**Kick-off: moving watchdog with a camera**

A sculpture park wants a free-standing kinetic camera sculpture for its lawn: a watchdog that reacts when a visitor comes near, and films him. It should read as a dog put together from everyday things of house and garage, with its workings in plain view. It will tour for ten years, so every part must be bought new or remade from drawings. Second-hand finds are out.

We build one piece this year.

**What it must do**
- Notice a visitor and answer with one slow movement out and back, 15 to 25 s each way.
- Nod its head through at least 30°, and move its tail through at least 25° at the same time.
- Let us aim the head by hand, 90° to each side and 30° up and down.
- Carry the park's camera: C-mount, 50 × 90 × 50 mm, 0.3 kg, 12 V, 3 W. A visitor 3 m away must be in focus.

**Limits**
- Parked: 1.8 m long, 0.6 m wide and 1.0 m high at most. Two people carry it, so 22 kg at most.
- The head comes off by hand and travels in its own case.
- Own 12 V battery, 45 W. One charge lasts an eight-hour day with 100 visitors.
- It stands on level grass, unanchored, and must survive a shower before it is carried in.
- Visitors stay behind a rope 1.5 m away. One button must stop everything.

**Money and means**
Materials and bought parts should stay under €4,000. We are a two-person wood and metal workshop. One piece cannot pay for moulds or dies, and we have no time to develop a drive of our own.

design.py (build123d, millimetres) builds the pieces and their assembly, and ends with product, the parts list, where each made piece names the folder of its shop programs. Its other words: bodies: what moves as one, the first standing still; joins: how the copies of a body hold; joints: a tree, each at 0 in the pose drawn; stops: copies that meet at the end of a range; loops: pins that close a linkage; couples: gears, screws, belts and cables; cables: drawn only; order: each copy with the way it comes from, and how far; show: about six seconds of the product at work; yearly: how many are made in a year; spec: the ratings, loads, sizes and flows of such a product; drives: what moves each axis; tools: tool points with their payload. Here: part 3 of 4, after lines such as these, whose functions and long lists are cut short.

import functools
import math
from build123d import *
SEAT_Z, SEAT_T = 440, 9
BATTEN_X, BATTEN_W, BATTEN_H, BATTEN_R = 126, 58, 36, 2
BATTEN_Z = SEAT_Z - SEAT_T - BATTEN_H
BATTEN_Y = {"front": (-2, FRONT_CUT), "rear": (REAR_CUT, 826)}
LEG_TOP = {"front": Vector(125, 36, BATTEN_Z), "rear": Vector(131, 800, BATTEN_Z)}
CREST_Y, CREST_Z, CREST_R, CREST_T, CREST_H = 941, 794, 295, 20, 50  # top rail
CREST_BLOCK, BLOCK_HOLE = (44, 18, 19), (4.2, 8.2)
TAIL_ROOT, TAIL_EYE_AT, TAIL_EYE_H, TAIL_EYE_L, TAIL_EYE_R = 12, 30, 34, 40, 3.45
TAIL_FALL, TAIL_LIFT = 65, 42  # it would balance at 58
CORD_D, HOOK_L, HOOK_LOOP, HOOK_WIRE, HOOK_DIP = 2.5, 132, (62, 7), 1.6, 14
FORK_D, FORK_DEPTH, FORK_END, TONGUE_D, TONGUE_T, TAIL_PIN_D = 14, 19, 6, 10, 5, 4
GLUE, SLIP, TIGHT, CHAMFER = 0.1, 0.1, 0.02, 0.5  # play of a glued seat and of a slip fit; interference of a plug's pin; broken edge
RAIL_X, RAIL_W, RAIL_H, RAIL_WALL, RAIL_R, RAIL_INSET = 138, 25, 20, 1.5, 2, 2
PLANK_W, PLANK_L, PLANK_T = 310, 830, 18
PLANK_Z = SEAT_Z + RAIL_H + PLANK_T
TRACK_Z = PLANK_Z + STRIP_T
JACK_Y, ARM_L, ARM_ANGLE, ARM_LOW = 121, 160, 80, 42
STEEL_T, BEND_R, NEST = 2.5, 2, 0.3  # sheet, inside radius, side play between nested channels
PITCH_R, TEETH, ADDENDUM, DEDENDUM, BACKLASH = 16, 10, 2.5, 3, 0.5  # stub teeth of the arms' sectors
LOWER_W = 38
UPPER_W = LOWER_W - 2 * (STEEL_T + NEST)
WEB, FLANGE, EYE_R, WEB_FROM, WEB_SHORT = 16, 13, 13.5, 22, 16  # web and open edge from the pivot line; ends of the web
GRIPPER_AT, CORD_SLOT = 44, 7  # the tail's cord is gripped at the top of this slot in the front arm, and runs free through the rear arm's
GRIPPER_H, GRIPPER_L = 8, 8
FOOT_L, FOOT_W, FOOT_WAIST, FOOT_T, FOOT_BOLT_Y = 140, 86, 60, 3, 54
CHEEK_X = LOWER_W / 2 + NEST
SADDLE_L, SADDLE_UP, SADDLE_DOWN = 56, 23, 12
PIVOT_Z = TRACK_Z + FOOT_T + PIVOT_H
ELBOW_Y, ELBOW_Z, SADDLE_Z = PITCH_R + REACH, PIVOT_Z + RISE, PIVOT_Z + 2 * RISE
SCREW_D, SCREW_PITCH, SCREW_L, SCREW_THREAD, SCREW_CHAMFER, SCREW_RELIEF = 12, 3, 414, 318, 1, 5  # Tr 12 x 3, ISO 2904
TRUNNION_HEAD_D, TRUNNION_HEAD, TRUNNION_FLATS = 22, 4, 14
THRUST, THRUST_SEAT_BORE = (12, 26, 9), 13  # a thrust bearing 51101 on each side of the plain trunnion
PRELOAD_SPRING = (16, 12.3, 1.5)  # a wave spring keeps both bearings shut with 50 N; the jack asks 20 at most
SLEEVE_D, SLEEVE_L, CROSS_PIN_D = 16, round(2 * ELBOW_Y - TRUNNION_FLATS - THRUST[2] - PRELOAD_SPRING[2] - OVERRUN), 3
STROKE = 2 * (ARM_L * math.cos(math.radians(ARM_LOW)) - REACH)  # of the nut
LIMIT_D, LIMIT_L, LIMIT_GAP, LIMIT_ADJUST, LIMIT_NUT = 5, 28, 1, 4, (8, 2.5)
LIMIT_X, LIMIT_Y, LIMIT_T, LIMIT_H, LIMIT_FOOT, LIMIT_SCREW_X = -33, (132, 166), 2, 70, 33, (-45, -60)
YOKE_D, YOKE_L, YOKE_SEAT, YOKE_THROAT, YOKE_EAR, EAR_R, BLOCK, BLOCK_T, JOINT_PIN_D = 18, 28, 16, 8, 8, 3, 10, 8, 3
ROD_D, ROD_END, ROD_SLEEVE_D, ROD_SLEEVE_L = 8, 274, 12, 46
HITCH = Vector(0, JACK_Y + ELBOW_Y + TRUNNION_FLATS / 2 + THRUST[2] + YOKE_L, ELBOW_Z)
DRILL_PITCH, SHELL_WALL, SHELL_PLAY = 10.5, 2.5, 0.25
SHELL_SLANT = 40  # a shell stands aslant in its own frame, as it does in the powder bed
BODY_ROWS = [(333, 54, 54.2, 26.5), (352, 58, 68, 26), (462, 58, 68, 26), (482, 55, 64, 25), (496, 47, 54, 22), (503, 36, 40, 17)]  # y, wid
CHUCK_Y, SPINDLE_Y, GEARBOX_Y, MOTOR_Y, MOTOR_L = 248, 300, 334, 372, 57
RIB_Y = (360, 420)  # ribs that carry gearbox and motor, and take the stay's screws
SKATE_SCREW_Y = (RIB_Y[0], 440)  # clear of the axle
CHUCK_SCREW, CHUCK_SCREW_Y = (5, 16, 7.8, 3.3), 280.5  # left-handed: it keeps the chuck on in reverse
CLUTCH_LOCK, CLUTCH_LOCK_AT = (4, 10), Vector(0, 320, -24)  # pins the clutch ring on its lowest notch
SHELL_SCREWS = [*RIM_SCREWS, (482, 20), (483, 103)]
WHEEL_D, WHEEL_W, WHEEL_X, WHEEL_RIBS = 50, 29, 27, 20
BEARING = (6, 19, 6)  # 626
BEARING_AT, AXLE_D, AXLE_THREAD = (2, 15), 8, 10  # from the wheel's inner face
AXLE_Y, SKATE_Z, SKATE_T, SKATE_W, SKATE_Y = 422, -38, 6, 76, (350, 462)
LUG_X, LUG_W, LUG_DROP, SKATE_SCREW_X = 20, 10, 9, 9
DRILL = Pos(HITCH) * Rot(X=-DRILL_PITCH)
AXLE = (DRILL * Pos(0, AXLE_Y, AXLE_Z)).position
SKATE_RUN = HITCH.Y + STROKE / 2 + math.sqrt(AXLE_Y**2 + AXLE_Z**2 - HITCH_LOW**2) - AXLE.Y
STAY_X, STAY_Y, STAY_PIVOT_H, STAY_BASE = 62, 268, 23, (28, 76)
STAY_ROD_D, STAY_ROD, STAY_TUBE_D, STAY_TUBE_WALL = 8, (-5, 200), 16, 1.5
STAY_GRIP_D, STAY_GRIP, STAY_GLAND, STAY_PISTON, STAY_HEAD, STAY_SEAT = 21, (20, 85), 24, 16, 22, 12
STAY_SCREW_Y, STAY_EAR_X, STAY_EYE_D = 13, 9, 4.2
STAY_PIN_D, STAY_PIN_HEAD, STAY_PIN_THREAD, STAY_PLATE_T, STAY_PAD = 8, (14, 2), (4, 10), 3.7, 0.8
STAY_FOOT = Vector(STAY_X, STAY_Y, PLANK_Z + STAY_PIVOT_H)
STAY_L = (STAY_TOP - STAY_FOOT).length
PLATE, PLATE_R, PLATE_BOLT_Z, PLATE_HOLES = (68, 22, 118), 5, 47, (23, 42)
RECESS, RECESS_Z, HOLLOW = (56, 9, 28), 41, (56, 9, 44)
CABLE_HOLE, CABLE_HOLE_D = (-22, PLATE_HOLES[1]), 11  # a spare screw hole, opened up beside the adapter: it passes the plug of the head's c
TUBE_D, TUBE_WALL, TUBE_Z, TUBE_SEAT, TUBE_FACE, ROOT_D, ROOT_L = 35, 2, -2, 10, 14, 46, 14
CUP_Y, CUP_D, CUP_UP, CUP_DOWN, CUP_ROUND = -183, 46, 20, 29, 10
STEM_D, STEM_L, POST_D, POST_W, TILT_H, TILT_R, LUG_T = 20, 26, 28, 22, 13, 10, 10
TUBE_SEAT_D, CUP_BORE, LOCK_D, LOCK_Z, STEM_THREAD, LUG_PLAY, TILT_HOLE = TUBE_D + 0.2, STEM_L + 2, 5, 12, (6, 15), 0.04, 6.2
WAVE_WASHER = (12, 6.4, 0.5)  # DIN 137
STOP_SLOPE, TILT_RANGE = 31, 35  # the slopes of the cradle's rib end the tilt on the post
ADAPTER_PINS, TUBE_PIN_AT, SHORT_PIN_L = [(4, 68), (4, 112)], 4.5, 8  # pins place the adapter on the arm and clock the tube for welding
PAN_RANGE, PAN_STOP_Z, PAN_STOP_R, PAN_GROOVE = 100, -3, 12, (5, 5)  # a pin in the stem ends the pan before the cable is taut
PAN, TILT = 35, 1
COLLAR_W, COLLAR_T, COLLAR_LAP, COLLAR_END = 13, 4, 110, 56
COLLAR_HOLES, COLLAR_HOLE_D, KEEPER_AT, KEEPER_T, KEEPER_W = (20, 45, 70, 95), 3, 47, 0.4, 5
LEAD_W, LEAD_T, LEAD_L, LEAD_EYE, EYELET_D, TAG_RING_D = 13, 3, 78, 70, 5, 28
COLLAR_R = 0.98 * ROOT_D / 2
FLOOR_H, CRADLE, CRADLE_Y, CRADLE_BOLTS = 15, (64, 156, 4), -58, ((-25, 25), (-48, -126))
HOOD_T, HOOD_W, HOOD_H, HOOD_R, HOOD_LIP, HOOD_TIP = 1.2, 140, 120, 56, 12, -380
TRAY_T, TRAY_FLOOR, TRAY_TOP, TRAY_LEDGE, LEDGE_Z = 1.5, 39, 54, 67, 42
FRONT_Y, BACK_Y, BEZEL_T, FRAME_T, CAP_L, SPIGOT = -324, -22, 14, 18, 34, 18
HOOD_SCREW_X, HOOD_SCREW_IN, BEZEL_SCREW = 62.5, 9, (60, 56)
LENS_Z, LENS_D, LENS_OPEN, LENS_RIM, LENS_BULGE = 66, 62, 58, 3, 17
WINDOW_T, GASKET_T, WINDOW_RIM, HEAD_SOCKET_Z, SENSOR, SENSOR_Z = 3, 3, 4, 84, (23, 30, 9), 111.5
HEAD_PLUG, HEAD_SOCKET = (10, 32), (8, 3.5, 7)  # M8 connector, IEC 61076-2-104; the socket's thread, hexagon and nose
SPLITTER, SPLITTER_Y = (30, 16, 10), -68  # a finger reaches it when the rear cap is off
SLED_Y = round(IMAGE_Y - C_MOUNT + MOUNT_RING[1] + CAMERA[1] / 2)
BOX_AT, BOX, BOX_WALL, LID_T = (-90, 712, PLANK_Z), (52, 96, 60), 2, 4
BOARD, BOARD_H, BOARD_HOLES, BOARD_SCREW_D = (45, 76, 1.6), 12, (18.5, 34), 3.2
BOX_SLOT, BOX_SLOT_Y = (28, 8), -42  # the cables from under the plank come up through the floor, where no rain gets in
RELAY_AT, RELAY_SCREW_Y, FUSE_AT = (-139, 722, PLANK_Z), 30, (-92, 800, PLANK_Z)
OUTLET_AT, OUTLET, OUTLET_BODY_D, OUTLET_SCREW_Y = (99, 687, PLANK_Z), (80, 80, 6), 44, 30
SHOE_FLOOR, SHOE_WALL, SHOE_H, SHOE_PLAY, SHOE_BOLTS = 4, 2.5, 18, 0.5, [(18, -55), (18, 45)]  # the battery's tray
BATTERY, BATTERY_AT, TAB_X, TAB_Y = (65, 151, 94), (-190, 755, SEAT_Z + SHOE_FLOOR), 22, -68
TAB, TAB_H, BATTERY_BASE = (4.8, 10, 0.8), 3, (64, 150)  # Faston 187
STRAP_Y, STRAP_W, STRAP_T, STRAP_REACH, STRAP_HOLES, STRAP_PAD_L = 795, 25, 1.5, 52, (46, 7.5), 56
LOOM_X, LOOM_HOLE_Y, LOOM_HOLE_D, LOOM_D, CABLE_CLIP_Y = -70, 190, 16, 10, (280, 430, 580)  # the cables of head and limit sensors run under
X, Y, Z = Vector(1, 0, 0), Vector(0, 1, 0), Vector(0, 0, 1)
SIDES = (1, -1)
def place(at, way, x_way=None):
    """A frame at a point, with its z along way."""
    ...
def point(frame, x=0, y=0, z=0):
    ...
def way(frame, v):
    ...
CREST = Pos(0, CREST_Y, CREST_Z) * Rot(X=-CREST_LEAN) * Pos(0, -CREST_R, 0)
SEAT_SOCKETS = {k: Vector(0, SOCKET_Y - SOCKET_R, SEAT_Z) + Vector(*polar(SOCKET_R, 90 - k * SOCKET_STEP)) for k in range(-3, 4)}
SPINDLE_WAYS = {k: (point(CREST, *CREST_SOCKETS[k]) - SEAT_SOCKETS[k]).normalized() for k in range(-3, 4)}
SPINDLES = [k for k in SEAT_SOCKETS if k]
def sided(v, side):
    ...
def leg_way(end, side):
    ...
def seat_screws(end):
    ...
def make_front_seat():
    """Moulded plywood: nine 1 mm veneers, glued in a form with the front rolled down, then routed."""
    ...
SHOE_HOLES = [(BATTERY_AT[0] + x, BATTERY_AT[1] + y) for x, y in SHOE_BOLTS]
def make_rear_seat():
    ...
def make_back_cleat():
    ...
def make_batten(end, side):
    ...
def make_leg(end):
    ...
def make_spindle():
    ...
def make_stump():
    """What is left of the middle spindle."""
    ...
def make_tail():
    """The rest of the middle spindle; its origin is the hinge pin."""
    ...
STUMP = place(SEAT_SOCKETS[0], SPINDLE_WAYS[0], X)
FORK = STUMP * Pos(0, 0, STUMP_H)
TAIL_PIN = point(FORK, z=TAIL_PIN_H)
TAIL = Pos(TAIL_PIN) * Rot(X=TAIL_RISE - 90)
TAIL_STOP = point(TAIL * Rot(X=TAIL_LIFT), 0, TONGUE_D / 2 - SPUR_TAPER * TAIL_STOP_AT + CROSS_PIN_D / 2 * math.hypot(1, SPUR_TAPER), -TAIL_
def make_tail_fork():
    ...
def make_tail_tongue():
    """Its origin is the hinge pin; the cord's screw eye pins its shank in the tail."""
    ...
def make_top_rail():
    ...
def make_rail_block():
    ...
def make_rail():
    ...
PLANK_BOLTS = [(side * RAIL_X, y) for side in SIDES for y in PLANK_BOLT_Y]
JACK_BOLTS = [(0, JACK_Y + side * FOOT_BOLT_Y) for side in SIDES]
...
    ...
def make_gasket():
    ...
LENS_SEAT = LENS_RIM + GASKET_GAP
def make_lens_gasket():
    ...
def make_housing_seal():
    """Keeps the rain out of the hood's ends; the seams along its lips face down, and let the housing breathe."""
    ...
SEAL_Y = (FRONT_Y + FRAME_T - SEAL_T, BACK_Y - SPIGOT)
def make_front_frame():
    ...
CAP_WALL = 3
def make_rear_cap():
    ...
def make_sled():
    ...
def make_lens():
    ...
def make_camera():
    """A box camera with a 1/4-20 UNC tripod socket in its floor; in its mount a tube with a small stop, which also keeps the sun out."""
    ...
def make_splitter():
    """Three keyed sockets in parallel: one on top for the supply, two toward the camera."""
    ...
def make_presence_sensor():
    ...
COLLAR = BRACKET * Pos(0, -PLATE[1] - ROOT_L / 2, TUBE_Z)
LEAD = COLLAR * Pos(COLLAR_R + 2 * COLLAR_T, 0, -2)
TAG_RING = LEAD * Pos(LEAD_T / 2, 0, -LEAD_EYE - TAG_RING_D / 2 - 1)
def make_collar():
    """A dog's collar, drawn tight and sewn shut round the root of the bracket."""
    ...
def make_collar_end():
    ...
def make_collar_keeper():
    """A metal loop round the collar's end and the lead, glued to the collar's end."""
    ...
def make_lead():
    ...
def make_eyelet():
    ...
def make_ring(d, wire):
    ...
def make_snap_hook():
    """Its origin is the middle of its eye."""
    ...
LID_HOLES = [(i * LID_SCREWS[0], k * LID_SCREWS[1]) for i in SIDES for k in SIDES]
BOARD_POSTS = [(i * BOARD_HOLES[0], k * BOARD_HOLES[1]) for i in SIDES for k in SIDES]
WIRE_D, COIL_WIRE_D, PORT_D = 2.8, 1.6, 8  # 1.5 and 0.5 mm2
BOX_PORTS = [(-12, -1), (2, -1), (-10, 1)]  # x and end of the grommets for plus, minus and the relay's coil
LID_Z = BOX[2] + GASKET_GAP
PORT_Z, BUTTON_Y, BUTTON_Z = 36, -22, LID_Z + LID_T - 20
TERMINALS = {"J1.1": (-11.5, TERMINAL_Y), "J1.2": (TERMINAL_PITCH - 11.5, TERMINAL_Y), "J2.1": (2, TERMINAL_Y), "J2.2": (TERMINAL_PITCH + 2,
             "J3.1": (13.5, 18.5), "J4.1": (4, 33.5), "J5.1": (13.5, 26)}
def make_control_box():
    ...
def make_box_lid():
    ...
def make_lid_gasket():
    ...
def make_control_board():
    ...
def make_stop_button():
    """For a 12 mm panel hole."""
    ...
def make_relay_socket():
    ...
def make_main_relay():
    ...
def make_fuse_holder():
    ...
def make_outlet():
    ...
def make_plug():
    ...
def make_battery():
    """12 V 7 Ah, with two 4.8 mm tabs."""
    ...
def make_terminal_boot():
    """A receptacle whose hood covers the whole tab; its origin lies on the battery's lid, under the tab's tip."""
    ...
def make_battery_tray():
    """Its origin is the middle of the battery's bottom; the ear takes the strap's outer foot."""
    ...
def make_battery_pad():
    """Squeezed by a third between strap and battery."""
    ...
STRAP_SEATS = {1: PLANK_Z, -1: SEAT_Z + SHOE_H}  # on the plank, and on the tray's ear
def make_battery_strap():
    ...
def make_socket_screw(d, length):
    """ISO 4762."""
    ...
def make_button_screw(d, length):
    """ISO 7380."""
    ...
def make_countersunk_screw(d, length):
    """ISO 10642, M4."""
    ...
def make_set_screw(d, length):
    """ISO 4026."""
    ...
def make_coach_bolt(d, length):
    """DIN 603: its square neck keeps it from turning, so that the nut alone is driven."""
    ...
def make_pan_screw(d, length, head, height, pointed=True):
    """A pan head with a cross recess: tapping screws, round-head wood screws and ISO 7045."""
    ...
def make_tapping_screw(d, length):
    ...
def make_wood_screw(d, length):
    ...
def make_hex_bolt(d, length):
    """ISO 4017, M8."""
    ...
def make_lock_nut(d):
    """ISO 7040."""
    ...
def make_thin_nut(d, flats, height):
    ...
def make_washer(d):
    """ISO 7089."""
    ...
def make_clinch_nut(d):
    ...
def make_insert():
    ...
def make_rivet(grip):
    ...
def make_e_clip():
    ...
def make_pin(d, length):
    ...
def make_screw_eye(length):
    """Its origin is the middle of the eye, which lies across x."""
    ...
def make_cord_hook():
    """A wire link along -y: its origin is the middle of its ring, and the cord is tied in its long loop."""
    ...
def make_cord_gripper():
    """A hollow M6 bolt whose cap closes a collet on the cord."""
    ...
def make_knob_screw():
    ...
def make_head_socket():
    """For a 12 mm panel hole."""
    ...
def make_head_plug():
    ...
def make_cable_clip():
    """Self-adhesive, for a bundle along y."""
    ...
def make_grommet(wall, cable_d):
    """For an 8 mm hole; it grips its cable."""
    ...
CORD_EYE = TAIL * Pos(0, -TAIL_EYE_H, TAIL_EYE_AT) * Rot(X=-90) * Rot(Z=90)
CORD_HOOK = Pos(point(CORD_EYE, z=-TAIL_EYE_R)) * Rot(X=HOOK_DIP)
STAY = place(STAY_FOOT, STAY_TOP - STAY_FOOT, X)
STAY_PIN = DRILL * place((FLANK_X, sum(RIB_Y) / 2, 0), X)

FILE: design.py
HEEL_PLACE, SHELLS = DRILL * HEEL_FRAME, DRILL * Rot(X=-SHELL_SLANT)
FRONT_ELBOW, REAR_ELBOW = (Vector(0, JACK_Y + side * ELBOW_Y, ELBOW_Z) for side in (-1, 1))
FOOT_PIVOTS, SADDLE_PIVOTS = ([Vector(0, JACK_Y + side * PITCH_R, z) for side in (-1, 1)] for z in (PIVOT_Z, SADDLE_Z))
DRILL_Y, DRILL_Z = way(DRILL, Y), way(DRILL, Z)
BRACKET_Y, POST_Z = way(BRACKET, Y), way(POST, Z)
HOUSING_X, HOUSING_Y, HOUSING_Z = (way(HOUSING, v) for v in (X, Y, Z))
BOX_PLACE, BOARD_PLACE = Pos(BOX_AT), Pos(BOX_AT) * Pos(0, 0, BOARD_H)
PORTS = [BOX_PLACE * place((x, end * BOX[1] / 2, PORT_Z), Y * end) for x, end in BOX_PORTS]
GRIPPER = arm_frame(False, False) * place((0, WEB, GRIPPER_AT), Y)
HEAD_INLET = HOUSING * place((0, BACK_Y + CAP_L, HEAD_SOCKET_Z), Y)
WHEELS = [place(AXLE + X * side * WHEEL_X, X * side, Y) for side in SIDES]


def down(places, z):
    return [Pos(x, y, z) for x, y in places]


def up(places, z):
    return [Pos(x, y, z) * Rot(X=180) for x, y in places]


if __name__ == "__main__":
    spindle, front_leg, rear_leg, rail = make_spindle(), make_leg("front"), make_leg("rear"), make_rail()
    lower_arm, upper_arm, cheek, e_clip = make_lower_arm(), make_upper_arm(), make_foot_cheek(), make_e_clip()
    foot_rivet, saddle_rivet = make_rivet(2 * (CHEEK_X + STEEL_T)), make_rivet(LOWER_W)
    wheel, spacer, knob, seal = make_wheel(), make_wheel_spacer(), make_knob_screw(), make_housing_seal()
    inner_ring, outer_ring = make_tube(10.2, BEARING[0], BEARING[2]), make_tube(BEARING[1], 10.6, BEARING[2])
    insert, shim, foot_bush, saddle_bush = make_insert(), make_foot_shim(), make_foot_bush(), make_saddle_bush()
    clip, limit_nut, boot = make_cable_clip(), make_thin_nut(LIMIT_D, *LIMIT_NUT), make_terminal_boot()
    thrust_seat, thrust_race = (make_tube(THRUST[1], d, THRUST[2] / 2) for d in (THRUST_SEAT_BORE, THRUST[0]))
    box_grommet = make_grommet(BOX_WALL, WIRE_D)
    assembly = Compound(children=[
        Pos(0, 0, SEAT_Z) * make_front_seat(),  # Front seat-1
        Pos(0, 0, SEAT_Z) * make_rear_seat(),  # Rear seat-1
        Pos(0, 0, SEAT_Z - SEAT_T) * make_back_cleat(),  # Back cleat-1
        Pos(BATTEN_X, BATTEN_Y["front"][0], BATTEN_Z) * make_batten("front", 1),  # Front left batten-1
        Pos(-BATTEN_X, BATTEN_Y["front"][0], BATTEN_Z) * make_batten("front", -1),  # Front right batten-1
        Pos(BATTEN_X, BATTEN_Y["rear"][0], BATTEN_Z) * make_batten("rear", 1),  # Rear left batten-1
        Pos(-BATTEN_X, BATTEN_Y["rear"][0], BATTEN_Z) * make_batten("rear", -1),  # Rear right batten-1
        *[place(sided(LEG_TOP["front"], side), leg_way("front", side)) * front_leg for side in SIDES],  # Front leg
        *[place(sided(LEG_TOP["rear"], side), leg_way("rear", side)) * rear_leg for side in SIDES],  # Rear leg
        *[place(SEAT_SOCKETS[k], SPINDLE_WAYS[k]) * spindle for k in SPINDLES],  # Back spindle
        CREST * make_top_rail(),  # Top rail-1
        CREST * Pos(0, CREST_R, 0) * make_rail_block(),  # Rail block-1
        CREST * place((0, CREST_R, -CREST_BLOCK[2]), -Z) * make_wood_screw(4, 35),  # Block screw-1
        STUMP * make_stump(),  # Stump-1
        FORK * make_tail_fork(),  # Tail fork-1
        place(TAIL_PIN - X * FORK_D / 2, X) * make_pin(TAIL_PIN_D, FORK_D),  # Tail pin-1
        place(TAIL_STOP - X * (FORK_D / 2 - 1), X) * make_pin(CROSS_PIN_D, FORK_D - 2),  # Tail stop pin-1
        TAIL * make_tail_tongue(),  # Tail tongue-1
        TAIL * make_tail(),  # Tail-1
        CORD_EYE * make_screw_eye(TAIL_EYE_L),  # Cord eye-1
        CORD_HOOK * make_cord_hook(),  # Cord hook-1
        *[Pos(side * RAIL_X, 0, SEAT_Z) * rail for side in SIDES],  # Rail
        *[at * make_pan_screw(5, 35, 10, 3.5) for at in down(seat_screws("front") + seat_screws("rear"), SEAT_Z + RAIL_WALL)],  # Rail screw
        Pos(0, 0, PLANK_Z) * make_plank(),  # Plank-1
        *[at * make_hex_bolt(8, 30) for at in down(PLANK_BOLTS, PLANK_Z)],  # Plank bolt
        *[at * make_lock_nut(8) for at in up(PLANK_BOLTS, SEAT_Z + RAIL_H - RAIL_WALL)],  # Plank nut
        Pos(0, 0, PLANK_Z) * make_track_strip(),  # Track strip-1
        *[at * shim for at in down(JACK_BOLTS, PLANK_Z)],  # Foot shim
        Pos(0, JACK_Y, TRACK_Z) * make_foot_plate(),  # Foot plate-1
        *[Pos(side * (CHEEK_X + STEEL_T / 2), JACK_Y, TRACK_Z + FOOT_T) * Rot(Z=90 - 90 * side) * cheek for side in SIDES],  # Foot cheek
        *[at * make_coach_bolt(8, 40) for at in down(JACK_BOLTS, TRACK_Z + FOOT_T)],  # Foot bolt
        *[at * make_washer(8) for at in up(JACK_BOLTS, PLANK_Z - PLANK_T)],  # Foot washer
        *[at * make_lock_nut(8) for at in up(JACK_BOLTS, PLANK_Z - PLANK_T - 1.6)],  # Foot nut
        *[arm_frame(rear, False) * lower_arm for rear in (False, True)],  # Lower arm
        *[arm_frame(rear, True) * upper_arm for rear in (False, True)],  # Upper arm
        *[place(at - X * FOOT_BUSH_L / 2, X) * foot_bush for at in FOOT_PIVOTS],  # Foot bush
        *[place(at + X * (CHEEK_X + STEEL_T), X) * foot_rivet for at in FOOT_PIVOTS],  # Foot rivet
        Pos(0, JACK_Y, SADDLE_Z) * make_saddle(),  # Saddle-1
        Pos(0, JACK_Y, SADDLE_Z + SADDLE_UP) * make_saddle_pad(),  # Saddle pad-1
        *[place(at - X * SADDLE_BUSH_L / 2, X) * saddle_bush for at in SADDLE_PIVOTS],  # Saddle bush
        *[place(at + X * LOWER_W / 2, X) * saddle_rivet for at in SADDLE_PIVOTS],  # Saddle rivet
        place(FRONT_ELBOW, X, -Z) * make_nut_trunnion(),  # Nut trunnion-1
        place(REAR_ELBOW, X, -Z) * make_plain_trunnion(),  # Plain trunnion-1
        *[place(at - X * TRUNNION_GRIP, -X, -Z) * e_clip for at in (FRONT_ELBOW, REAR_ELBOW)],  # Trunnion clip
        place((0, SCREW_END, ELBOW_Z), -Y, X) * make_lead_screw(),  # Lead screw-1
        place((0, SLEEVE_END, ELBOW_Z), -Y, X) * make_thrust_sleeve(),  # Thrust sleeve-1
        place((-SLEEVE_D / 2, SCREW_END - SCREW_PINS[1], ELBOW_Z), X) * make_pin(CROSS_PIN_D, SLEEVE_D),  # Sleeve pin-1
        *[place(REAR_ELBOW + Y * side * TRUNNION_FLATS / 2, Y * side) * thrust_seat for side in SIDES],  # Thrust bearing seat
        *[place(REAR_ELBOW + Y * side * (TRUNNION_FLATS + THRUST[2]) / 2, Y * side) * thrust_race for side in SIDES],  # Thrust bearing race
        place((0, SLEEVE_END, ELBOW_Z), Y) * make_tube(*PRELOAD_SPRING),  # Preload washer-1
        Pos(0, 0, PLANK_Z) * make_limit_bracket(),  # Limit bracket-1
        *[at * make_tapping_screw(2.9, 16) for at in down(LIMIT_SCREWS, PLANK_Z + LIMIT_T)],  # Limit bracket screw
        *[place(at - X * (LOWER_W / 2 + LIMIT_GAP), -X) * make_pin(LIMIT_D, LIMIT_L) for at in LIMITS],  # Limit sensor
        *[place(at + X * x, X) * limit_nut for x in (LIMIT_X, LIMIT_X - LIMIT_T - LIMIT_NUT[1]) for at in LIMITS],  # Limit nut
        place(HITCH, -Y, X) * make_screw_yoke(),  # Screw yoke-1
        place((-YOKE_D / 2, SCREW_END - SCREW_PINS[0], ELBOW_Z), X) * make_pin(CROSS_PIN_D, YOKE_D),  # Yoke pin-1
        DRILL * make_joint_block(),  # Joint block-1
        *[DRILL * place(along * (JOINT_PIN_D / 2 + SLIP), along) * make_pin(JOINT_PIN_D, 8) for along in (X, -X, Z, -Z)],  # Joint pin
        DRILL * place((0, 0, 0), Y, Z) * make_rod_yoke(),  # Rod yoke-1
        DRILL * place(Y * ROD_START, Y, Z) * make_drive_rod(),  # Drive rod-1
        DRILL * Pos(0, ROD_START + YOKE_SEAT / 2, -ROD_SLEEVE_D / 2) * make_pin(CROSS_PIN_D, ROD_SLEEVE_D),  # Rod pin-1
        DRILL * make_chuck_jaws(),  # Chuck jaws-1
        DRILL * make_chuck(),  # Chuck-1
        DRILL * place(Y * CHUCK_SCREW_Y, -Y) * make_pan_screw(*CHUCK_SCREW, False),  # Chuck screw-1
        DRILL * make_clutch_ring(),  # Clutch ring-1
        DRILL * place(CLUTCH_LOCK_AT, -Z) * make_set_screw(*CLUTCH_LOCK),  # Clutch lock screw-1
        DRILL * make_gearbox_case(),  # Gearbox case-1
        DRILL * make_spindle_bearing(),  # Spindle bearing-1
        DRILL * make_drill_spindle(),  # Drill spindle-1
        DRILL * make_first_carrier(),  # First carrier-1
        DRILL * make_motor_rotor(),  # Motor rotor-1
        DRILL * make_motor_can(),  # Motor can-1
        SHELLS * make_shell(1),  # Left shell-1
        SHELLS * make_shell(-1),  # Right shell-1
        *[DRILL * place((6, y, z), X) * make_tapping_screw(2.9, 16) for y, z in SHELL_SCREWS],  # Shell screw
        DRILL * make_trigger_switch(),  # Trigger switch-1
        HEEL_PLACE * make_drill_pack(),  # Drill pack-1
        DRILL * place(Y * BODY_ROWS[-1][0], Y) * make_grommet(SHELL_WALL, 5),  # Cord grommet-1
        DRILL * make_skate(),  # Skate-1
        *[DRILL * place((side * SKATE_SCREW_X, y, SKATE_Z - SKATE_T), -Z) * make_tapping_screw(2.9, 19) for y in SKATE_SCREW_Y for side in SIDES],  # Skate screw
        place(AXLE, X) * make_axle(),  # Axle-1
        *[at * wheel for at in WHEELS],  # Wheel
        *[at * Pos(0, 0, z) * inner_ring for at in WHEELS for z in BEARING_AT],  # Wheel bearing inner
        *[at * Pos(0, 0, z) * outer_ring for at in WHEELS for z in BEARING_AT],  # Wheel bearing outer
        *[at * Pos(0, 0, BEARING_AT[0] + BEARING[2]) * spacer for at in WHEELS],  # Wheel spacer
        *[at * Pos(0, 0, NUT_X - WHEEL_X) * make_washer(5) for at in WHEELS],  # Axle washer
        *[at * Pos(0, 0, NUT_X - WHEEL_X + 1) * make_lock_nut(5) for at in WHEELS],  # Axle nut
        Pos(STAY_X, STAY_Y, PLANK_Z) * make_stay_foot(),  # Stay foot-1

        *[at * make_tapping_screw(3.5, 25) for at in up(STAY_SCREWS, PLANK_Z - PLANK_T)],  # Stay foot screw
        place(STAY_FOOT + X * STAY_EAR_X, X) * make_button_screw(4, 25),  # Stay bolt-1
        place(STAY_FOOT - X * STAY_EAR_X, -X) * make_lock_nut(4),  # Stay nut-1
        STAY * make_stay_rod(),  # Stay rod-1
        STAY * Pos(0, 0, STAY_ROD[1] - STAY_PISTON) * make_stay_piston(),  # Stay piston-1
        STAY * Pos(0, 0, STAY_GRIP[0]) * make_stay_grip(),  # Stay grip-1
        STAY * Pos(0, 0, STAY_TUBE[0]) * make_stay_tube(),  # Stay tube-1
        STAY * Pos(0, 0, STAY_L) * make_stay_head(),  # Stay head-1
        DRILL * make_stay_bracket(),  # Stay bracket-1
        *[DRILL * place((FLANK_X + STAY_PLATE_T, y, 0), X) * make_tapping_screw(2.9, 9.5) for y in RIB_Y],  # Stay bracket screw
        STAY_PIN * make_stay_pin(),  # Stay pin-1
        STAY_PIN * Pos(0, 0, STAY_PIN_L) * make_tube(12, 4.3, 1),  # Stay washer-1
        STAY_PIN * Pos(0, 0, STAY_PIN_L + 1) * make_button_screw(4, 8),  # Stay head screw-1
        BRACKET * make_adapter(),  # Adapter-1
        *[arm_frame(False, True) * place((UPPER_W / 2 - STEEL_T, y, z), X) * make_pin(CROSS_PIN_D, 2 * STEEL_T) for y, z in ADAPTER_PINS],  # Adapter pin
        *[BRACKET * place((0, STEEL_T, k * PLATE_BOLT_Z), Y) * make_clinch_nut(6) for k in SIDES],  # Adapter nut
        BRACKET * make_wall_plate(),  # Wall plate-1
        BRACKET * place((CABLE_HOLE[0], 0, CABLE_HOLE[1]), -Y) * make_tube(CABLE_HOLE_D + 0.4, 5, PLATE[1] - RECESS[1]),  # Cable bush-1
        *[BRACKET * place((0, RECESS[1] - PLATE[1], k * PLATE_BOLT_Z), -Y) * knob for k in SIDES],  # Plate screw
        BRACKET * place((0, TUBE_SEAT - PLATE[1] - ROOT_L, TUBE_Z), -Y, Z) * make_bracket_tube(),  # Bracket tube-1
        CUP * make_swivel_cup(),  # Swivel cup-1
        *[frame * place(at - Z * CHAMFER, -Z) * make_pin(CROSS_PIN_D, SHORT_PIN_L) for frame, at in ((BRACKET, PLATE_PIN), (CUP, CUP_PIN))],  # Tube pin
        CUP * place((0, 0.05 - STEM_D / 2 - 16, LOCK_Z), -Y) * make_pan_screw(5, 16, 9.5, 3.7, False),  # Pan lock screw-1
        POST * make_swivel_post(),  # Swivel post-1
        POST * place(PAN_STOP, -Y) * make_pin(CROSS_PIN_D, SHORT_PIN_L),  # Pan stop pin-1
        POST * place(-Z * (CUP_UP + CUP_DOWN), -Z) * make_tube(*WAVE_WASHER),  # Pan washer-1
        POST * place(-Z * (CUP_UP + CUP_DOWN + WAVE_WASHER[2]), -Z) * make_socket_screw(6, 35),  # Pan screw-1
        POST * place((POST_W / 2, 0, TILT_H), X) * make_button_screw(6, 30),  # Tilt bolt-1
        POST * place((-POST_W / 2, 0, TILT_H), -X, Y) * make_lock_nut(6),  # Tilt nut-1
        HOUSING * make_cradle(),  # Cradle-1
        HOUSING * make_tray(),  # Tray-1
        *[HOUSING * at * make_clinch_nut(4) for at in down(CRADLE_HOLES, TRAY_T)],  # Tray nut
        *[HOUSING * at * make_button_screw(4, 10) for at in up(CRADLE_HOLES, -CRADLE[2])],  # Cradle screw
        HOUSING * make_sled(),  # Sled-1
        *[HOUSING * at * make_button_screw(4, 10) for at in up(SLED_HOLES, 0)],  # Sled screw
        *[HOUSING * at * make_clinch_nut(4) for at in down(SLED_HOLES, 2 * TRAY_T)],  # Sled nut
        HOUSING * Pos(0, SLED_Y, SLED_TOP) * make_camera(),  # Camera-1
        HOUSING * place((0, SLED_Y, SLED_TOP - TRAY_T), -Z) * make_pan_screw(6.35, 8, 12, 4, False),  # Camera screw-1
        HOUSING * make_front_frame(),  # Front frame-1
        HOUSING * make_rear_cap(),  # Rear cap-1
        *[HOUSING * Pos(0, y, 0) * seal for y in SEAL_Y],  # Housing seal
        HOUSING * make_hood(),  # Hood-1
        *[HOUSING * at * make_tapping_screw(2.9, 9.5) for at in up(HOOD_SCREWS, LEDGE_Z - HOOD_T)],  # Hood screw
        HOUSING * place((0, FRONT_Y + LENS_SEAT, LENS_Z), -Y) * make_lens_gasket(),  # Lens gasket-1
        HOUSING * place((0, FRONT_Y, LENS_Z), -Y) * make_lens(),  # Lens-1
        HOUSING * make_window(),  # Window-1
        HOUSING * make_gasket(),  # Gasket-1
        HOUSING * make_bezel(),  # Bezel-1
        *[HOUSING * place((side * BEZEL_SCREW[0], FRONT_Y, BEZEL_SCREW[1]), -Y) * insert for side in SIDES],  # Bezel insert
        *[HOUSING * place((side * BEZEL_SCREW[0], FRONT_Y - BEZEL_T + 4, BEZEL_SCREW[1]), -Y) * make_socket_screw(4, 16) for side in SIDES],  # Bezel screw
        HOUSING * Pos(0, FRONT_Y - BEZEL_T, SENSOR_Z - 2.5) * make_presence_sensor(),  # Presence sensor-1
        HOUSING * place((0, FRONT_Y, SENSOR_Z), Y) * make_tube(4.4, 2, 10),  # Sensor sleeve-1
        HOUSING * Pos(0, SPLITTER_Y, TRAY_T) * make_splitter(),  # Splitter-1
        HEAD_INLET * make_head_socket(),  # Head socket-1
        HEAD_INLET * Pos(0, 0, HEAD_SOCKET[1]) * make_head_plug(),  # Head plug-1
        HOUSING * place((0, BACK_Y + CAP_L - CAP_WALL, HEAD_SOCKET_Z), -Y) * make_thin_nut(12, 17, 5),  # Socket nut-1
        COLLAR * make_collar(),  # Collar-1
        COLLAR * make_collar_end(),  # Collar end-1
        LEAD * make_lead(),  # Lead-1
        COLLAR * Pos(COLLAR_R + (3 * COLLAR_T + LEAD_T) / 2, 0, -KEEPER_AT) * make_collar_keeper(),  # Collar keeper-1
        LEAD * place(-Z * LEAD_EYE, X) * make_eyelet(),  # Lead eyelet-1
        TAG_RING * Rot(X=90) * make_ring(TAG_RING_D, 1.6),  # Tag ring-1
        TAG_RING * Pos(0, 0, -TAG_RING_D / 2) * make_snap_hook(),  # Snap hook-1
        GRIPPER * make_cord_gripper(),  # Cord gripper-1
        GRIPPER * place(-Z * STEEL_T, -Z) * make_thin_nut(6, 10, 3),  # Gripper nut-1
        *[at * clip for at in up([(LOOM_X, y) for y in CABLE_CLIP_Y], PLANK_Z - PLANK_T)],  # Cable clip
        BOX_PLACE * make_control_box(),  # Control box-1
        *[at * make_wood_screw(3, 16) for at in down(BOX_SCREWS, PLANK_Z + BOX_WALL + 1)],  # Box screw
        *[at * box_grommet for at in PORTS[:2]],  # Box grommet
        PORTS[2] * make_grommet(BOX_WALL, COIL_WIRE_D),  # Coil wire grommet-1
        BOARD_PLACE * make_control_board(),  # Control board-1
        *[BOARD_PLACE * at * make_tapping_screw(2.9, 9.5) for at in down(BOARD_POSTS, BOARD[2])],  # Board screw
        BOX_PLACE * Pos(0, 0, LID_Z - GASKET_T) * make_lid_gasket(),  # Lid gasket-1
        BOX_PLACE * Pos(0, 0, LID_Z) * make_box_lid(),  # Box lid-1
        *[BOX_PLACE * at * make_tapping_screw(2.9, 13) for at in down(LID_HOLES, LID_Z + LID_T)],  # Lid screw
        BOX_PLACE * Pos(0, BUTTON_Y, LID_Z + LID_T) * make_stop_button(),  # Stop button-1
        BOX_PLACE * place((0, BUTTON_Y, LID_Z), -Z) * make_thin_nut(12, 15, 3),  # Button nut-1
        Pos(RELAY_AT) * make_relay_socket(),  # Relay socket-1
        Pos(RELAY_AT) * make_main_relay(),  # Main relay-1
        Pos(FUSE_AT) * make_fuse_holder(),  # Fuse holder-1
        *[at * make_wood_screw(3, 16) for at in down([*RELAY_SCREWS, FUSE_SCREW], PLANK_Z + 4) + down(OUTLET_SCREWS, PLANK_Z + OUTLET[2])],  # Fitting screw
        Pos(OUTLET_AT) * make_outlet(),  # Outlet-1
        Pos(OUTLET_AT) * make_plug(),  # Plug-1
        Pos(BATTERY_AT) * make_battery_tray(),  # Battery tray-1
        *[at * make_countersunk_screw(4, 20) for at in down(SHOE_HOLES, BATTERY_AT[2] - SHOE_PLAY)],  # Battery tray bolt
        *[at * make_washer(4) for at in up(SHOE_HOLES, SEAT_Z - SEAT_T)],  # Battery tray washer
        *[at * make_lock_nut(4) for at in up(SHOE_HOLES, SEAT_Z - SEAT_T - 0.8)],  # Battery tray nut
        Pos(BATTERY_AT) * make_battery(),  # Battery-1
        *[Pos(BATTERY_AT) * Pos(side * TAB_X, TAB_Y, BATTERY[2]) * boot for side in SIDES],  # Terminal boot
        Pos(BATTERY_AT[0], STRAP_Y, BATTERY_AT[2] + BATTERY[2] + GASKET_GAP - GASKET_T) * make_battery_pad(),  # Battery pad-1
        Pos(BATTERY_AT[0], STRAP_Y, BATTERY_AT[2]) * make_battery_strap(),  # Battery strap-1
        *[at * make_tapping_screw(2.9, 13) for side in SIDES for at in down(STRAP_SCREWS[side], STRAP_SEATS[side] + STRAP_T)],  # Strap screw
    ])


# The product

def copies(name, count):
    return [f"{name}-{k + 1}" for k in range(count)]


def made(name, material, finish, **more):
    return {name: {"folder": name.lower().replace(" ", "_"), "material": material, "finish": finish, **more}}


def bought(name, what, finish=None, material=None, grams=None, **more):
    return {name: {key: value for key, value in {"bought": what, "finish": finish, "material": material, "grams": grams, **more}.items() if value}}


def thread(male, d, pitch, start, end):
    return {"male": male, "d": d, "pitch": pitch, "from": list(start), "to": list(end)}


def hinge(name, on, moves, at, axis, span=None, **more):
    return {"name": name, "type": "hinge", "on": on, "moves": moves, "at": at, "axis": axis, **({"range": span} if span else {}), **more}


def put(names, coming=Z, travel=60, **more):
    return {"put": [names] if isinstance(names, str) else names, **({} if "path" in more else {"from": coming, "travel": travel}), **more}


def group(name, steps, coming=Z, travel=100, **more):
    return [{"group": name, "steps": steps}, put("@" + name, coming, travel, **more)]


def on(body, frame, *stations):
    """Stations of a cable on one body, each a point and a direction in that frame."""
    return [[body, point(frame, *at), way(frame, along).normalized()] for at, along in stations]


def cable(d, finish, *legs):
    return {"d": d, "finish": finish, "through": [station for leg in legs for station in leg]}


def taut(*stations):
    """Stations of a cord that is pulled straight from one (body, point) to the next."""
    points = [at for _, at in stations]
    return [[body, at, (points[min(k + 1, len(points) - 1)] - points[max(k - 1, 0)]).normalized()] for k, (body, at) in enumerate(stations)]


def pad(name, along):
    return on("frame", BOARD_PLACE, ((*TERMINALS[name], BOARD[2]), along))


def through_port(k, name):
    """In through a port of the control box, and down to a terminal."""
    return on("frame", PORTS[k], (Z * 5, -Z), (-Z * 5, -Z)) + pad(name, -Z)


def loom(dx, dy, x, name):
    """Down through the plank, along its underside through the clips, and up through the box's floor to a socket; dx and dy place the cable in the bundle."""
    under, lane = PLANK_Z - PLANK_T, LOOM_X + dx
    clipped = (((lane, y + k * 6, under - LOOM_D / 2 - 1.5 + dy), Y) for y in CABLE_CLIP_Y for k in (-1, 1))
    return [*on("frame", WORLD, ((lane, LOOM_HOLE_Y + dy, PLANK_Z - 2), -Z), ((lane, LOOM_HOLE_Y + dy, under + 2), -Z), ((lane, LOOM_HOLE_Y + 22, under - 20 + dy), Y), *clipped),
            *on("frame", BOX_PLACE, ((x, BOX_SLOT_Y - 22, dy - PLANK_T - 20), Y), ((x, BOX_SLOT_Y - dy, 2 - PLANK_T), Z), ((x, BOX_SLOT_Y - dy, 26), Z), ((x + 2, BOX_SLOT_Y + 22, 48 - dy), Y),
                ((x + 2, TERMINALS[name][1] - 24, 48 - dy), Y)), *pad(name, -Z)]


CHAIR, WHITE, BLACK = "#e9e5d6 paint", "#f1f1ee paint", "#101112 paint"
WHITE_NYLON, DRILL_BLUE, BLACK_PLASTIC = "#f4f4f6 plastic", "#23323f plastic", "#17191c plastic"
SHEET, BAR, ALLOY, ALLOY_SHEET = "mild steel S235", "free-cutting steel 11SMnPb30", "aluminium 6061-T6", "aluminium 5052-H32"
GEAR_MOTOR = "drill drive unit 12 V 60 W: size 550 motor, planetary gearbox 45:1, ball clutch"
CHUCK, MAIN_RELAY = "keyless drill chuck 1 to 10 mm, 3/8-24", "sealed plug-in car relay 12 V 40 A with coil diode, on its sealed socket"
OUTLET_SET, THRUST_BEARING = "sealed polarised two-pole flush socket with keyed angled plug, IP67 when plugged in, 12 V 25 A", "thrust ball bearing 51101"
FOLD, TURNS = ARM_ANGLE - ARM_LOW, 360 * STROKE / SCREW_PITCH
HEAD_CONNECTOR = "keyed three-pole M8 connector IP67, 30 V 3 A: panel socket with leads, and moulded plug"
WORLD, UNDER_AXLE = Location(), AXLE - Z * (AXLE_D + CORD_D) / 2
TAIL_WAG, HOOK_SWING = 34, 23  # over the jack's stroke, in which the front lower arm draws in 26 mm of cord; the hook stays in line with the cord
PLUS_TAB, MINUS_TAB = (Vector(BATTERY_AT) + Vector(side * TAB_X, TAB_Y, BATTERY[2] + TAB_H + TAB[2] / 2) for side in SIDES)

pieces = {
    **made("Front seat", "plywood", CHAIR), **made("Rear seat", "plywood", CHAIR), **made("Back cleat", "beech", CHAIR),
    **made("Front left batten", "beech", CHAIR), **made("Front right batten", "beech", CHAIR), **made("Rear left batten", "beech", CHAIR), **made("Rear right batten", "beech", CHAIR),
    **made("Front leg", "beech", CHAIR), **made("Rear leg", "beech", CHAIR), **made("Back spindle", "beech", CHAIR), **made("Top rail", "beech", CHAIR),
    **made("Rail block", "beech", CHAIR), **made("Stump", "beech", CHAIR), **made("Tail", "beech", CHAIR), **made("Tail fork", BAR, "zinc steel"), **made("Tail tongue", BAR, "zinc steel"),
    **made("Rail", "mild steel S235", "#66767c paint"), **made("Plank", "plywood", "beech"), **made("Track strip", "fabric", "#e2dad6 fabric"),
    **made("Foot plate", SHEET, BLACK), **made("Foot cheek", SHEET, BLACK), **made("Lower arm", SHEET, BLACK), **made("Upper arm", SHEET, BLACK),
    **made("Saddle", SHEET, BLACK), **made("Saddle pad", "mild steel S235", BLACK), **made("Adapter", SHEET, BLACK),
    **made("Foot shim", "mild steel S235", BLACK), **made("Foot bush", BAR, "blackened steel"), **made("Saddle bush", BAR, "blackened steel"),
    **made("Nut trunnion", BAR, "blackened steel"), **made("Plain trunnion", BAR, "blackened steel"), **made("Lead screw", "steel C45", "blackened steel"), **made("Limit bracket", "steel DC01", BLACK),
    **made("Thrust sleeve", BAR, "zinc steel"), **made("Screw yoke", BAR, "zinc steel"), **made("Rod yoke", BAR, "blackened steel"),
    **made("Joint block", "phosphor bronze", "bronze"), **made("Drive rod", "steel C45", "blackened steel"),
    **made("Left shell", "PA12", DRILL_BLUE), **made("Right shell", "PA12", DRILL_BLUE),
    **made("Skate", "PA12", "#ee4f96 plastic"), **made("Wheel", "PA12", "#ee8670 plastic"), **made("Axle", BAR, "zinc steel"), **made("Wheel spacer", ALLOY, "aluminium"),
    **made("Stay foot", "PA12", WHITE_NYLON), **made("Stay rod", "stainless steel 304", "stainless steel"), **made("Stay piston", "brass C360", "brass"),
    **made("Stay grip", "PA12", WHITE_NYLON), **made("Stay tube", ALLOY, WHITE), **made("Stay head", "PA12", WHITE_NYLON), **made("Stay bracket", "PA12", WHITE_NYLON),
    **made("Stay pin", BAR, "zinc steel"),
    **made("Wall plate", ALLOY, WHITE), **made("Bracket tube", ALLOY, WHITE), **made("Swivel cup", ALLOY, WHITE), **made("Swivel post", ALLOY, BLACK), **made("Cradle", ALLOY, WHITE),
    **made("Tray", ALLOY_SHEET, WHITE), **made("Hood", ALLOY_SHEET, WHITE), **made("Sled", ALLOY_SHEET, "aluminium"),
    **made("Front frame", "PA12", BLACK_PLASTIC), **made("Rear cap", "PA12", WHITE_NYLON), **made("Bezel", "PA12", "#70777a plastic"),
    **made("Window", "acrylic", BLACK_PLASTIC), **made("Gasket", "foam", "black foam"), **made("Lens gasket", "foam", "black foam"), **made("Housing seal", "foam", "black foam"),
    **made("Collar", "leather", "#c68e62 leather"), **made("Collar end", "leather", "#c68e62 leather"),
    **made("Lead", "leather", "#1d2422 leather"),
    **made("Control box", "PA12", "#c4c6c4 plastic"), **made("Box lid", "PA12", "#c4c6c4 plastic"), **made("Control board", "FR4", "green"), **made("Battery strap", "steel DC01", BLACK),
    **made("Battery tray", "PA12", BLACK_PLASTIC), **made("Battery pad", "foam", "black foam"), **made("Lid gasket", "foam", "black foam"),
    **bought("Block screw", "WOOD 4x35"), **bought("Tail pin", "centre-grooved pin ISO 8742 4 x 14", "zinc steel", "steel", 1.4),
    **bought("Cord eye", "screw eye 3 x 40", "zinc steel", "steel", 3, threads=[thread(True, 3, -1.35, Z * 6, Z * TAIL_EYE_L)]),
    **bought("Tail stop pin", "spring pin ISO 8752 3 x 12", "zinc steel", "steel", 0.5), **bought("Cord hook", "stainless wire link 1.6 x 135", "stainless steel", "stainless steel 304", 3),
    **bought("Cord gripper", "cord gripper M6 for 2.5 mm cord", "zinc steel", "steel", 8, threads=[thread(True, 6, 1, Z * 0, Z * -GRIPPER_L)]), **bought("Gripper nut", "ISO4035 M6"),
    **bought("Rail screw", "round-head wood screw DIN 7996 5 x 35", "zinc steel", "steel", 6, threads=[thread(True, 5, -2.2, Z * 0, Z * -35)]),
    **bought("Plank bolt", "ISO4017 M8x30"), **bought("Plank nut", "ISO7040 M8"), **bought("Foot washer", "ISO7089 M8"), **bought("Foot nut", "ISO7040 M8"),
    **bought("Foot bolt", "coach bolt DIN 603 M8 x 40", "zinc steel", "steel", 21, threads=[thread(True, 8, 1.25, Z * -18, Z * -40)]),
    **bought("Foot rivet", f"RIVET 8x{2 * (CHEEK_X + STEEL_T):g}", "blackened steel"), **bought("Saddle rivet", f"RIVET 8x{LOWER_W}", "blackened steel"), **bought("Trunnion clip", "DIN6799 12", "blackened steel"),
    **bought("Sleeve pin", "spring pin ISO 8752 3 x 16", "blackened steel", "steel", 1), **bought("Yoke pin", "spring pin ISO 8752 3 x 18", "blackened steel", "steel", 1),
    **bought("Rod pin", "spring pin ISO 8752 3 x 12", "blackened steel", "steel", 0.5), **bought("Joint pin", "grooved pin ISO 8745 3 x 8", "steel", "steel", 0.5),
    **bought("Thrust bearing seat", THRUST_BEARING, "steel", "steel", 11), **bought("Thrust bearing race", THRUST_BEARING, "steel", "steel", 11),
    **bought("Preload washer", "crest-to-crest wave washer 12.3 x 16, three turns of 0.25 strip with 3.5 waves each, 3 high when free, 50 N at 1.5", "steel", "spring steel", 0.5),
    **bought("Limit sensor", "inductive sensor M5, PNP normally open, range 2.5 mm, IP67, 12 V 0.1 W", "stainless steel", "stainless steel 303", 5, threads=[thread(True, LIMIT_D, 0.5, Z * 0, Z * LIMIT_L)]),
    **bought("Limit nut", "ISO4035 M5x0.5"), **bought("Limit bracket screw", "TAPPING 2.9x16"), **bought("Clutch lock screw", "ISO4026 M4x10"),
    **bought("Chuck screw", "left-hand chuck screw M5 x 16", "blackened steel", "steel", 3, threads=[thread(True, CHUCK_SCREW[0], 0.8, Z * 0, Z * -CHUCK_SCREW[1])]),
    **bought("Adapter pin", "spring pin ISO 8752 3 x 5", "blackened steel", "steel", 0.2), **bought("Tube pin", "stainless spring pin ISO 8752 3 x 8", "stainless steel", "stainless steel 304", 0.3),
    **bought("Pan stop pin", "stainless spring pin ISO 8752 3 x 8", "stainless steel", "stainless steel 304", 0.3),
    **bought("Chuck jaws", CHUCK, "steel", "steel", 50), **bought("Chuck", CHUCK, BLACK_PLASTIC, "steel", 150, threads=[thread(False, 9.525, 1.058, Y * SPINDLE_Y, Y * 285)]),
    **bought("Clutch ring", GEAR_MOTOR, "#1b232b plastic", "PA6", 45, threads=[thread(False, CLUTCH_LOCK[0], 0.7, CLUTCH_LOCK_AT - Z * 2, CLUTCH_LOCK_AT + Z * 7)]),
    **bought("Gearbox case", GEAR_MOTOR, "grey plastic", "PA6-GF30", 130), **bought("Spindle bearing", GEAR_MOTOR, "steel", "steel", 21),
    **bought("Drill spindle", GEAR_MOTOR, "steel", "steel", 105, threads=[thread(True, 9.525, 1.058, Y * SPINDLE_Y, Y * (SPINDLE_Y - 13)), thread(False, CHUCK_SCREW[0], 0.8, Y * (SPINDLE_Y - 13), Y * SPINDLE_Y)]),
    **bought("First carrier", GEAR_MOTOR, "steel", "steel", 50), **bought("Motor rotor", GEAR_MOTOR, "copper", "steel", 85), **bought("Motor can", GEAR_MOTOR, "zinc steel", "steel", 140),
    **bought("Shell screw", "TAPPING 2.9x16", "blackened steel"), **bought("Trigger switch", "drill trigger with reverser, unwired", BLACK_PLASTIC, "PA6", 35),
    **bought("Drill pack", "empty case of a drill pack", "#27313b plastic", "ABS", 70),
    **bought("Cord grommet", "strain-relief grommet 8 x 2.5 for 5 mm cable", "white rubber", "rubber", 1), **bought("Cable bush", "split rubber bush 11 x 13 for 5 mm cable", "white rubber", "rubber", 1),
    **bought("Box grommet", "sealing grommet 8 x 2 for 2.8 mm wire", "grey rubber", "rubber", 1), **bought("Coil wire grommet", "sealing grommet 8 x 2 for 1.6 mm wire", "grey rubber", "rubber", 1),
    **bought("Skate screw", "TAPPING 2.9x19"), **bought("Wheel bearing inner", "BEARING 626"), **bought("Wheel bearing outer", "BEARING 626"),
    **bought("Axle washer", "ISO7089 M5"), **bought("Axle nut", "ISO7040 M5"), **bought("Stay foot screw", "TAPPING 3.5x25"), **bought("Stay bolt", "ISO7380 M4x25"), **bought("Stay nut", "ISO10511 M4"),
    **bought("Stay bracket screw", "TAPPING 2.9x9.5"), **bought("Stay washer", "large washer ISO 7093 M4", "zinc steel", "steel", 1), **bought("Stay head screw", "ISO7380 M4x8"), **bought("Adapter nut", "CLINCH M6"),
    **bought("Plate screw", "thumb screw M6 x 20 with a 16 mm knob and a locking patch", WHITE_NYLON, "steel", 9, threads=[thread(True, 6, 1, Z * 0, Z * -20)]),
    **bought("Pan lock screw", "ISO7045 M5x16"), **bought("Pan washer", "DIN137 M6", "blackened steel"), **bought("Pan screw", "ISO4762 M6x35", "blackened steel"),
    **bought("Tilt bolt", "ISO7380 M6x30", "blackened steel"), **bought("Tilt nut", "ISO7040 M6", "blackened steel"),
    **bought("Tray nut", "CLINCH M4"), **bought("Cradle screw", "ISO7380 M4x10"), **bought("Sled screw", "ISO7380 M4x10"), **bought("Sled nut", "CLINCH M4"),
    **bought("Camera", "C-mount box camera 12 V 3 W with card recorder and Wi-Fi, with an iris tube", "dark grey paint", "aluminium", 300, threads=[thread(False, 6.35, 1.27, Z * 0, Z * 9)]),
    **bought("Camera screw", "camera screw 1/4-20 x 8", "zinc steel", "steel", 4, threads=[thread(True, 6.35, 1.27, Z * 0, Z * -8)]),
    **bought("Hood screw", "TAPPING 2.9x9.5"), **bought("Sensor sleeve", "rubber sleeve for a 2 mm cable in a 4 mm hole", "black rubber", "rubber", 0.2), **bought("Lens", "plano-convex glass lens 62 mm", "clear", "glass", 60),
    **bought("Bezel insert", "INSERT M4x6"), **bought("Bezel screw", "ISO4762 M4x16"), **bought("Presence sensor", "infrared presence sensor 12 V 0.1 W, open-collector output", "light grey plastic", "ABS", 5),
    **bought("Head socket", HEAD_CONNECTOR, "chrome", "brass", 9, threads=[thread(True, 12, 1.5, Z * 0, Z * -10)]), **bought("Head plug", HEAD_CONNECTOR, WHITE_NYLON, "PVC", 5),
    **bought("Socket nut", "lock nut M12 x 1.5", "light grey plastic", "PA6", 1, threads=[thread(False, 12, 1.5, Z * 0, Z * 5)]),
    **bought("Splitter", "self-adhesive junction block with three keyed three-pole sockets, 30 V 3 A", WHITE_NYLON, "PA6", 5),
    **bought("Collar keeper", "strap keeper 13 mm", "chrome", "brass", 0.7), **bought("Terminal boot", "crimp receptacle 4.8 x 0.8 with insulating boot", BLACK_PLASTIC, "PVC", 1.5),
    **bought("Lead eyelet", "brass eyelet 5 mm", "brass", "brass", 0.5), **bought("Tag ring", "split key ring 28 mm", "steel", "steel", 2), **bought("Snap hook", "snap hook 40 mm", "chrome", "zinc", 7),
    **bought("Box screw", "WOOD 3x16"), **bought("Board screw", "TAPPING 2.9x9.5"), **bought("Lid screw", "TAPPING 2.9x13"), **bought("Fitting screw", "WOOD 3x16"), **bought("Strap screw", "TAPPING 2.9x13"),
    **bought("Stop button", "sealed latching stop button IP67, 12 V 3 A, normally closed", "#f0641e plastic", "PA6", 8, threads=[thread(True, 12, 0.75, Z * 0, Z * -12)]),
    **bought("Button nut", "panel nut M12 x 0.75", "chrome", "brass", 2, threads=[thread(False, 12, 0.75, Z * 0, Z * 3)]),
    **bought("Relay socket", MAIN_RELAY, "#55627a plastic", "PA6", 35), **bought("Main relay", MAIN_RELAY, "#f47a22 plastic", "PC", 30),
    **bought("Fuse holder", "blade fuse 10 A 32 V in its splash-proof holder", BLACK_PLASTIC, "PA6", 12),
    **bought("Outlet", OUTLET_SET, WHITE_NYLON, "PC", 70), **bought("Plug", OUTLET_SET, WHITE_NYLON, "PC", 40),
    **bought("Cable clip", "self-adhesive cable clip 10 mm", WHITE_NYLON, "PA6", 1),
    **bought("Battery tray bolt", "ISO10642 M4x20"), **bought("Battery tray washer", "ISO7089 M4"), **bought("Battery tray nut", "ISO10511 M4"),
    **bought("Battery", "sealed lead battery 12 V 7 Ah", "#1a2124 plastic", "ABS", 2100),
}

bodies = {
    "frame": ["Plank-1"],
    "front lower arm": ["Lower arm-1", "Cord gripper-1", "Gripper nut-1"],
    "rear lower arm": ["Lower arm-2"],
    "neck": ["Upper arm-1", "Adapter-1", *copies("Adapter nut", 2), "Wall plate-1", *copies("Plate screw", 2), "Bracket tube-1", "Swivel cup-1", "Pan lock screw-1",
             *copies("Adapter pin", 2), *copies("Tube pin", 2), "Cable bush-1", "Collar keeper-1", "Collar-1", "Collar end-1", "Lead-1", "Lead eyelet-1", "Tag ring-1", "Snap hook-1"],
    "rear upper arm": ["Upper arm-2"],
    "saddle": ["Saddle-1", "Saddle pad-1", *copies("Saddle bush", 2), *copies("Saddle rivet", 2)],
    "nut": ["Nut trunnion-1", "Trunnion clip-1"],
    "trunnion": ["Plain trunnion-1", "Trunnion clip-2", *copies("Thrust bearing seat", 2)],
    "screw": ["Lead screw-1", "Thrust sleeve-1", "Sleeve pin-1", *copies("Thrust bearing race", 2), "Preload washer-1", "Screw yoke-1", "Yoke pin-1", "Joint pin-1", "Joint pin-2"],
    "joint block": ["Joint block-1"],
    "spindle": ["Rod yoke-1", "Joint pin-3", "Joint pin-4", "Rod pin-1", "Drive rod-1", "Chuck jaws-1", "Chuck-1", "Chuck screw-1", "Drill spindle-1"],
    "carrier": ["First carrier-1"],
    "rotor": ["Motor rotor-1"],
    "drill": ["Left shell-1", "Right shell-1", *copies("Shell screw", 5), "Clutch ring-1", "Gearbox case-1", "Spindle bearing-1", "Motor can-1", "Trigger switch-1", "Clutch lock screw-1", "Drill pack-1", "Cord grommet-1",
              "Skate-1", *copies("Skate screw", 4), "Axle-1", *copies("Wheel bearing inner", 4), *copies("Wheel spacer", 2), *copies("Axle washer", 2), *copies("Axle nut", 2),
              "Stay bracket-1", *copies("Stay bracket screw", 2), "Stay pin-1", "Stay washer-1", "Stay head screw-1"],
    "left wheel": ["Wheel-1", "Wheel bearing outer-1", "Wheel bearing outer-2"],
    "right wheel": ["Wheel-2", "Wheel bearing outer-3", "Wheel bearing outer-4"],
    "stay rod": ["Stay rod-1", "Stay piston-1"],
    "stay tube": ["Stay grip-1", "Stay tube-1", "Stay head-1"],
    "swivel": ["Swivel post-1", "Pan stop pin-1", "Pan washer-1", "Pan screw-1", "Tilt bolt-1", "Tilt nut-1"],
    "head": ["Cradle-1", "Tray-1", *copies("Tray nut", 4), *copies("Cradle screw", 4), "Sled-1", *copies("Sled screw", 2), *copies("Sled nut", 2), "Camera-1", "Camera screw-1", "Front frame-1", "Rear cap-1", "Hood-1",
             *copies("Housing seal", 2), *copies("Hood screw", 4), "Sensor sleeve-1", "Lens gasket-1", "Lens-1", "Window-1", "Gasket-1", "Bezel-1", *copies("Bezel insert", 2), *copies("Bezel screw", 2), "Presence sensor-1",
             "Splitter-1", "Head socket-1", "Head plug-1", "Socket nut-1"],
    "tail": ["Tail-1", "Tail tongue-1", "Tail pin-1", "Cord eye-1"],
    "cord hook": ["Cord hook-1"],
}

joins = [
    *([f"{end} {hand} batten-1", f"{end} seat-1", "glue"] for end in ("Front", "Rear") for hand in ("left", "right")),
    *([f"{end} leg-{k + 1}", f"{end} {hand} batten-1", "glue"] for end in ("Front", "Rear") for k, hand in enumerate(("left", "right"))),
    *([name, other, "glue"] for name in copies("Back spindle", 6) for other in ("Back cleat-1", "Top rail-1")),
    ["Back cleat-1", "Rear seat-1", "glue"], ["Stump-1", "Back cleat-1", "glue"], ["Rail block-1", "Top rail-1", "glue"], ["Tail fork-1", "Stump-1", "glue"], ["Tail tongue-1", "Tail-1", "glue"], ["Tail pin-1", "Tail tongue-1", "press"],
    ["Track strip-1", "Plank-1", "glue"], *([name, "Plank-1", "glue"] for name in copies("Cable clip", 3)), ["Battery pad-1", "Battery strap-1", "glue"], ["Lid gasket-1", "Box lid-1", "glue"],
    *([name, "Battery-1", "press"] for name in copies("Terminal boot", 2)), ["Cable bush-1", "Wall plate-1", "press"], ["Splitter-1", "Tray-1", "glue"], ["Collar keeper-1", "Collar end-1", "glue"],
    ["Tail stop pin-1", "Tail fork-1", "press"], ["Pan stop pin-1", "Swivel post-1", "press"], *([name, "Upper arm-1", "press"] for name in copies("Adapter pin", 2)),
    ["Tube pin-1", "Wall plate-1", "press"], ["Tube pin-2", "Swivel cup-1", "press"],
    ["Main relay-1", "Relay socket-1", "press"],  # its pins stand in the socket's contact springs
    # MAG fillet welds on the jack, TIG on the bracket
    *([name, "Foot plate-1", "weld"] for name in copies("Foot cheek", 2)), ["Saddle pad-1", "Saddle-1", "weld"], ["Adapter-1", "Upper arm-1", "weld"],
    ["Bracket tube-1", "Wall plate-1", "weld"], ["Bracket tube-1", "Swivel cup-1", "weld"],
    ["Sleeve pin-1", "Lead screw-1", "press"], ["Yoke pin-1", "Lead screw-1", "press"], ["Rod pin-1", "Drive rod-1", "press"], ["Drive rod-1", "Chuck jaws-1", "clamp"],
    *([name, yoke, "press"] for name, yoke in zip(copies("Joint pin", 4), 2 * ["Screw yoke-1"] + 2 * ["Rod yoke-1"])),
    *(["Drill pack-1", f"{hand} shell-1", "snap"] for hand in ("Left", "Right")), ["Axle-1", "Skate-1", "glue"], *([f"Wheel bearing outer-{k + 1}", f"Wheel-{k // 2 + 1}", "press"] for k in range(4)),
    ["Stay pin-1", "Stay bracket-1", "glue"], ["Stay piston-1", "Stay rod-1", "glue"], ["Stay grip-1", "Stay tube-1", "glue"], ["Stay head-1", "Stay tube-1", "glue"],
    *([name, "Adapter-1", "press"] for name in copies("Adapter nut", 2)), *([name, "Tray-1", "press"] for name in copies("Tray nut", 4)), *([name, "Sled-1", "press"] for name in copies("Sled nut", 2)),
    *([name, "Front frame-1", "press"] for name in copies("Bezel insert", 2)),  # melted in
    ["Sensor sleeve-1", "Front frame-1", "press"], ["Housing seal-1", "Front frame-1", "glue"], ["Housing seal-2", "Rear cap-1", "glue"], ["Presence sensor-1", "Bezel-1", "glue"],
    ["Collar-1", "Wall plate-1", "press"],  # drawn tight round the boss and sewn shut
    ["Collar end-1", "Collar-1", "sew"], ["Lead-1", "Collar end-1", "sew"], ["Snap hook-1", "Tag ring-1", "linked"], ["Tag ring-1", "Lead eyelet-1", "linked"], ["Lead eyelet-1", "Lead-1", "crimp"],
]

joints = [
    hinge("rear lower arm", "frame", "rear lower arm", FOOT_PIVOTS[1], X, [-FOLD, 0]),
    hinge("front lower arm", "frame", "front lower arm", FOOT_PIVOTS[0], X, [0, FOLD]),
    hinge("rear elbow", "rear lower arm", "rear upper arm", REAR_ELBOW, X, [0, 2 * FOLD]),
    hinge("saddle", "rear upper arm", "saddle", SADDLE_PIVOTS[1], X, [-FOLD, 0]),
    hinge("neck", "saddle", "neck", SADDLE_PIVOTS[0], X, [-FOLD, 0]),
    hinge("trunnion", "rear lower arm", "trunnion", REAR_ELBOW, X, [0, FOLD]),
    {"name": "nut", "type": "slide", "on": "trunnion", "moves": "nut", "at": FRONT_ELBOW, "axis": -Y, "range": [0, STROKE]},
    hinge("screw", "trunnion", "screw", REAR_ELBOW, Y),
    {"name": "skate", "type": "turn-slide", "on": "frame", "moves": "drill", "at": AXLE, "axis": Y, "about": X, "range": {"slide": [0, SKATE_RUN], "turn": [0, 8]}, "lifts_off": True},
    hinge("spindle", "drill", "spindle", HITCH, DRILL_Y, [0, TURNS]),
    hinge("carrier", "drill", "carrier", HITCH, DRILL_Y),
    hinge("rotor", "drill", "rotor", HITCH, DRILL_Y),
    hinge("joint block", "spindle", "joint block", HITCH, DRILL_Z),
    hinge("left wheel", "drill", "left wheel", AXLE, X),
    hinge("right wheel", "drill", "right wheel", AXLE, X),
    hinge("stay foot", "frame", "stay rod", STAY_FOOT, X),
    {"name": "stay", "type": "slide", "on": "stay rod", "moves": "stay tube", "at": STAY_FOOT, "axis": way(STAY, Z), "range": [0, 110]},
    hinge("pan", "neck", "swivel", POST.position, POST_Z, [-PAN_RANGE - PAN, PAN_RANGE - PAN], holds_by=["Pan lock screw-1", "Swivel post-1"]),
    hinge("tilt", "swivel", "head", point(POST, z=TILT_H), HOUSING_X, [-TILT_RANGE - TILT, TILT_RANGE - TILT], holds_by=["Swivel post-1", "Cradle-1"]),
    hinge("tail", "frame", "tail", TAIL_PIN, X, [-TAIL_FALL, TAIL_LIFT]),
    hinge("cord hook", "tail", "cord hook", CORD_HOOK.position, X, slack=True),
]
stops = [
    {"joint": "tail", "at": TAIL_LIFT, "between": ["Tail tongue-1", "Tail stop pin-1"]},
    *({"joint": "pan", "at": side * PAN_RANGE - PAN, "between": ["Pan stop pin-1", "Swivel cup-1"]} for side in SIDES),
]
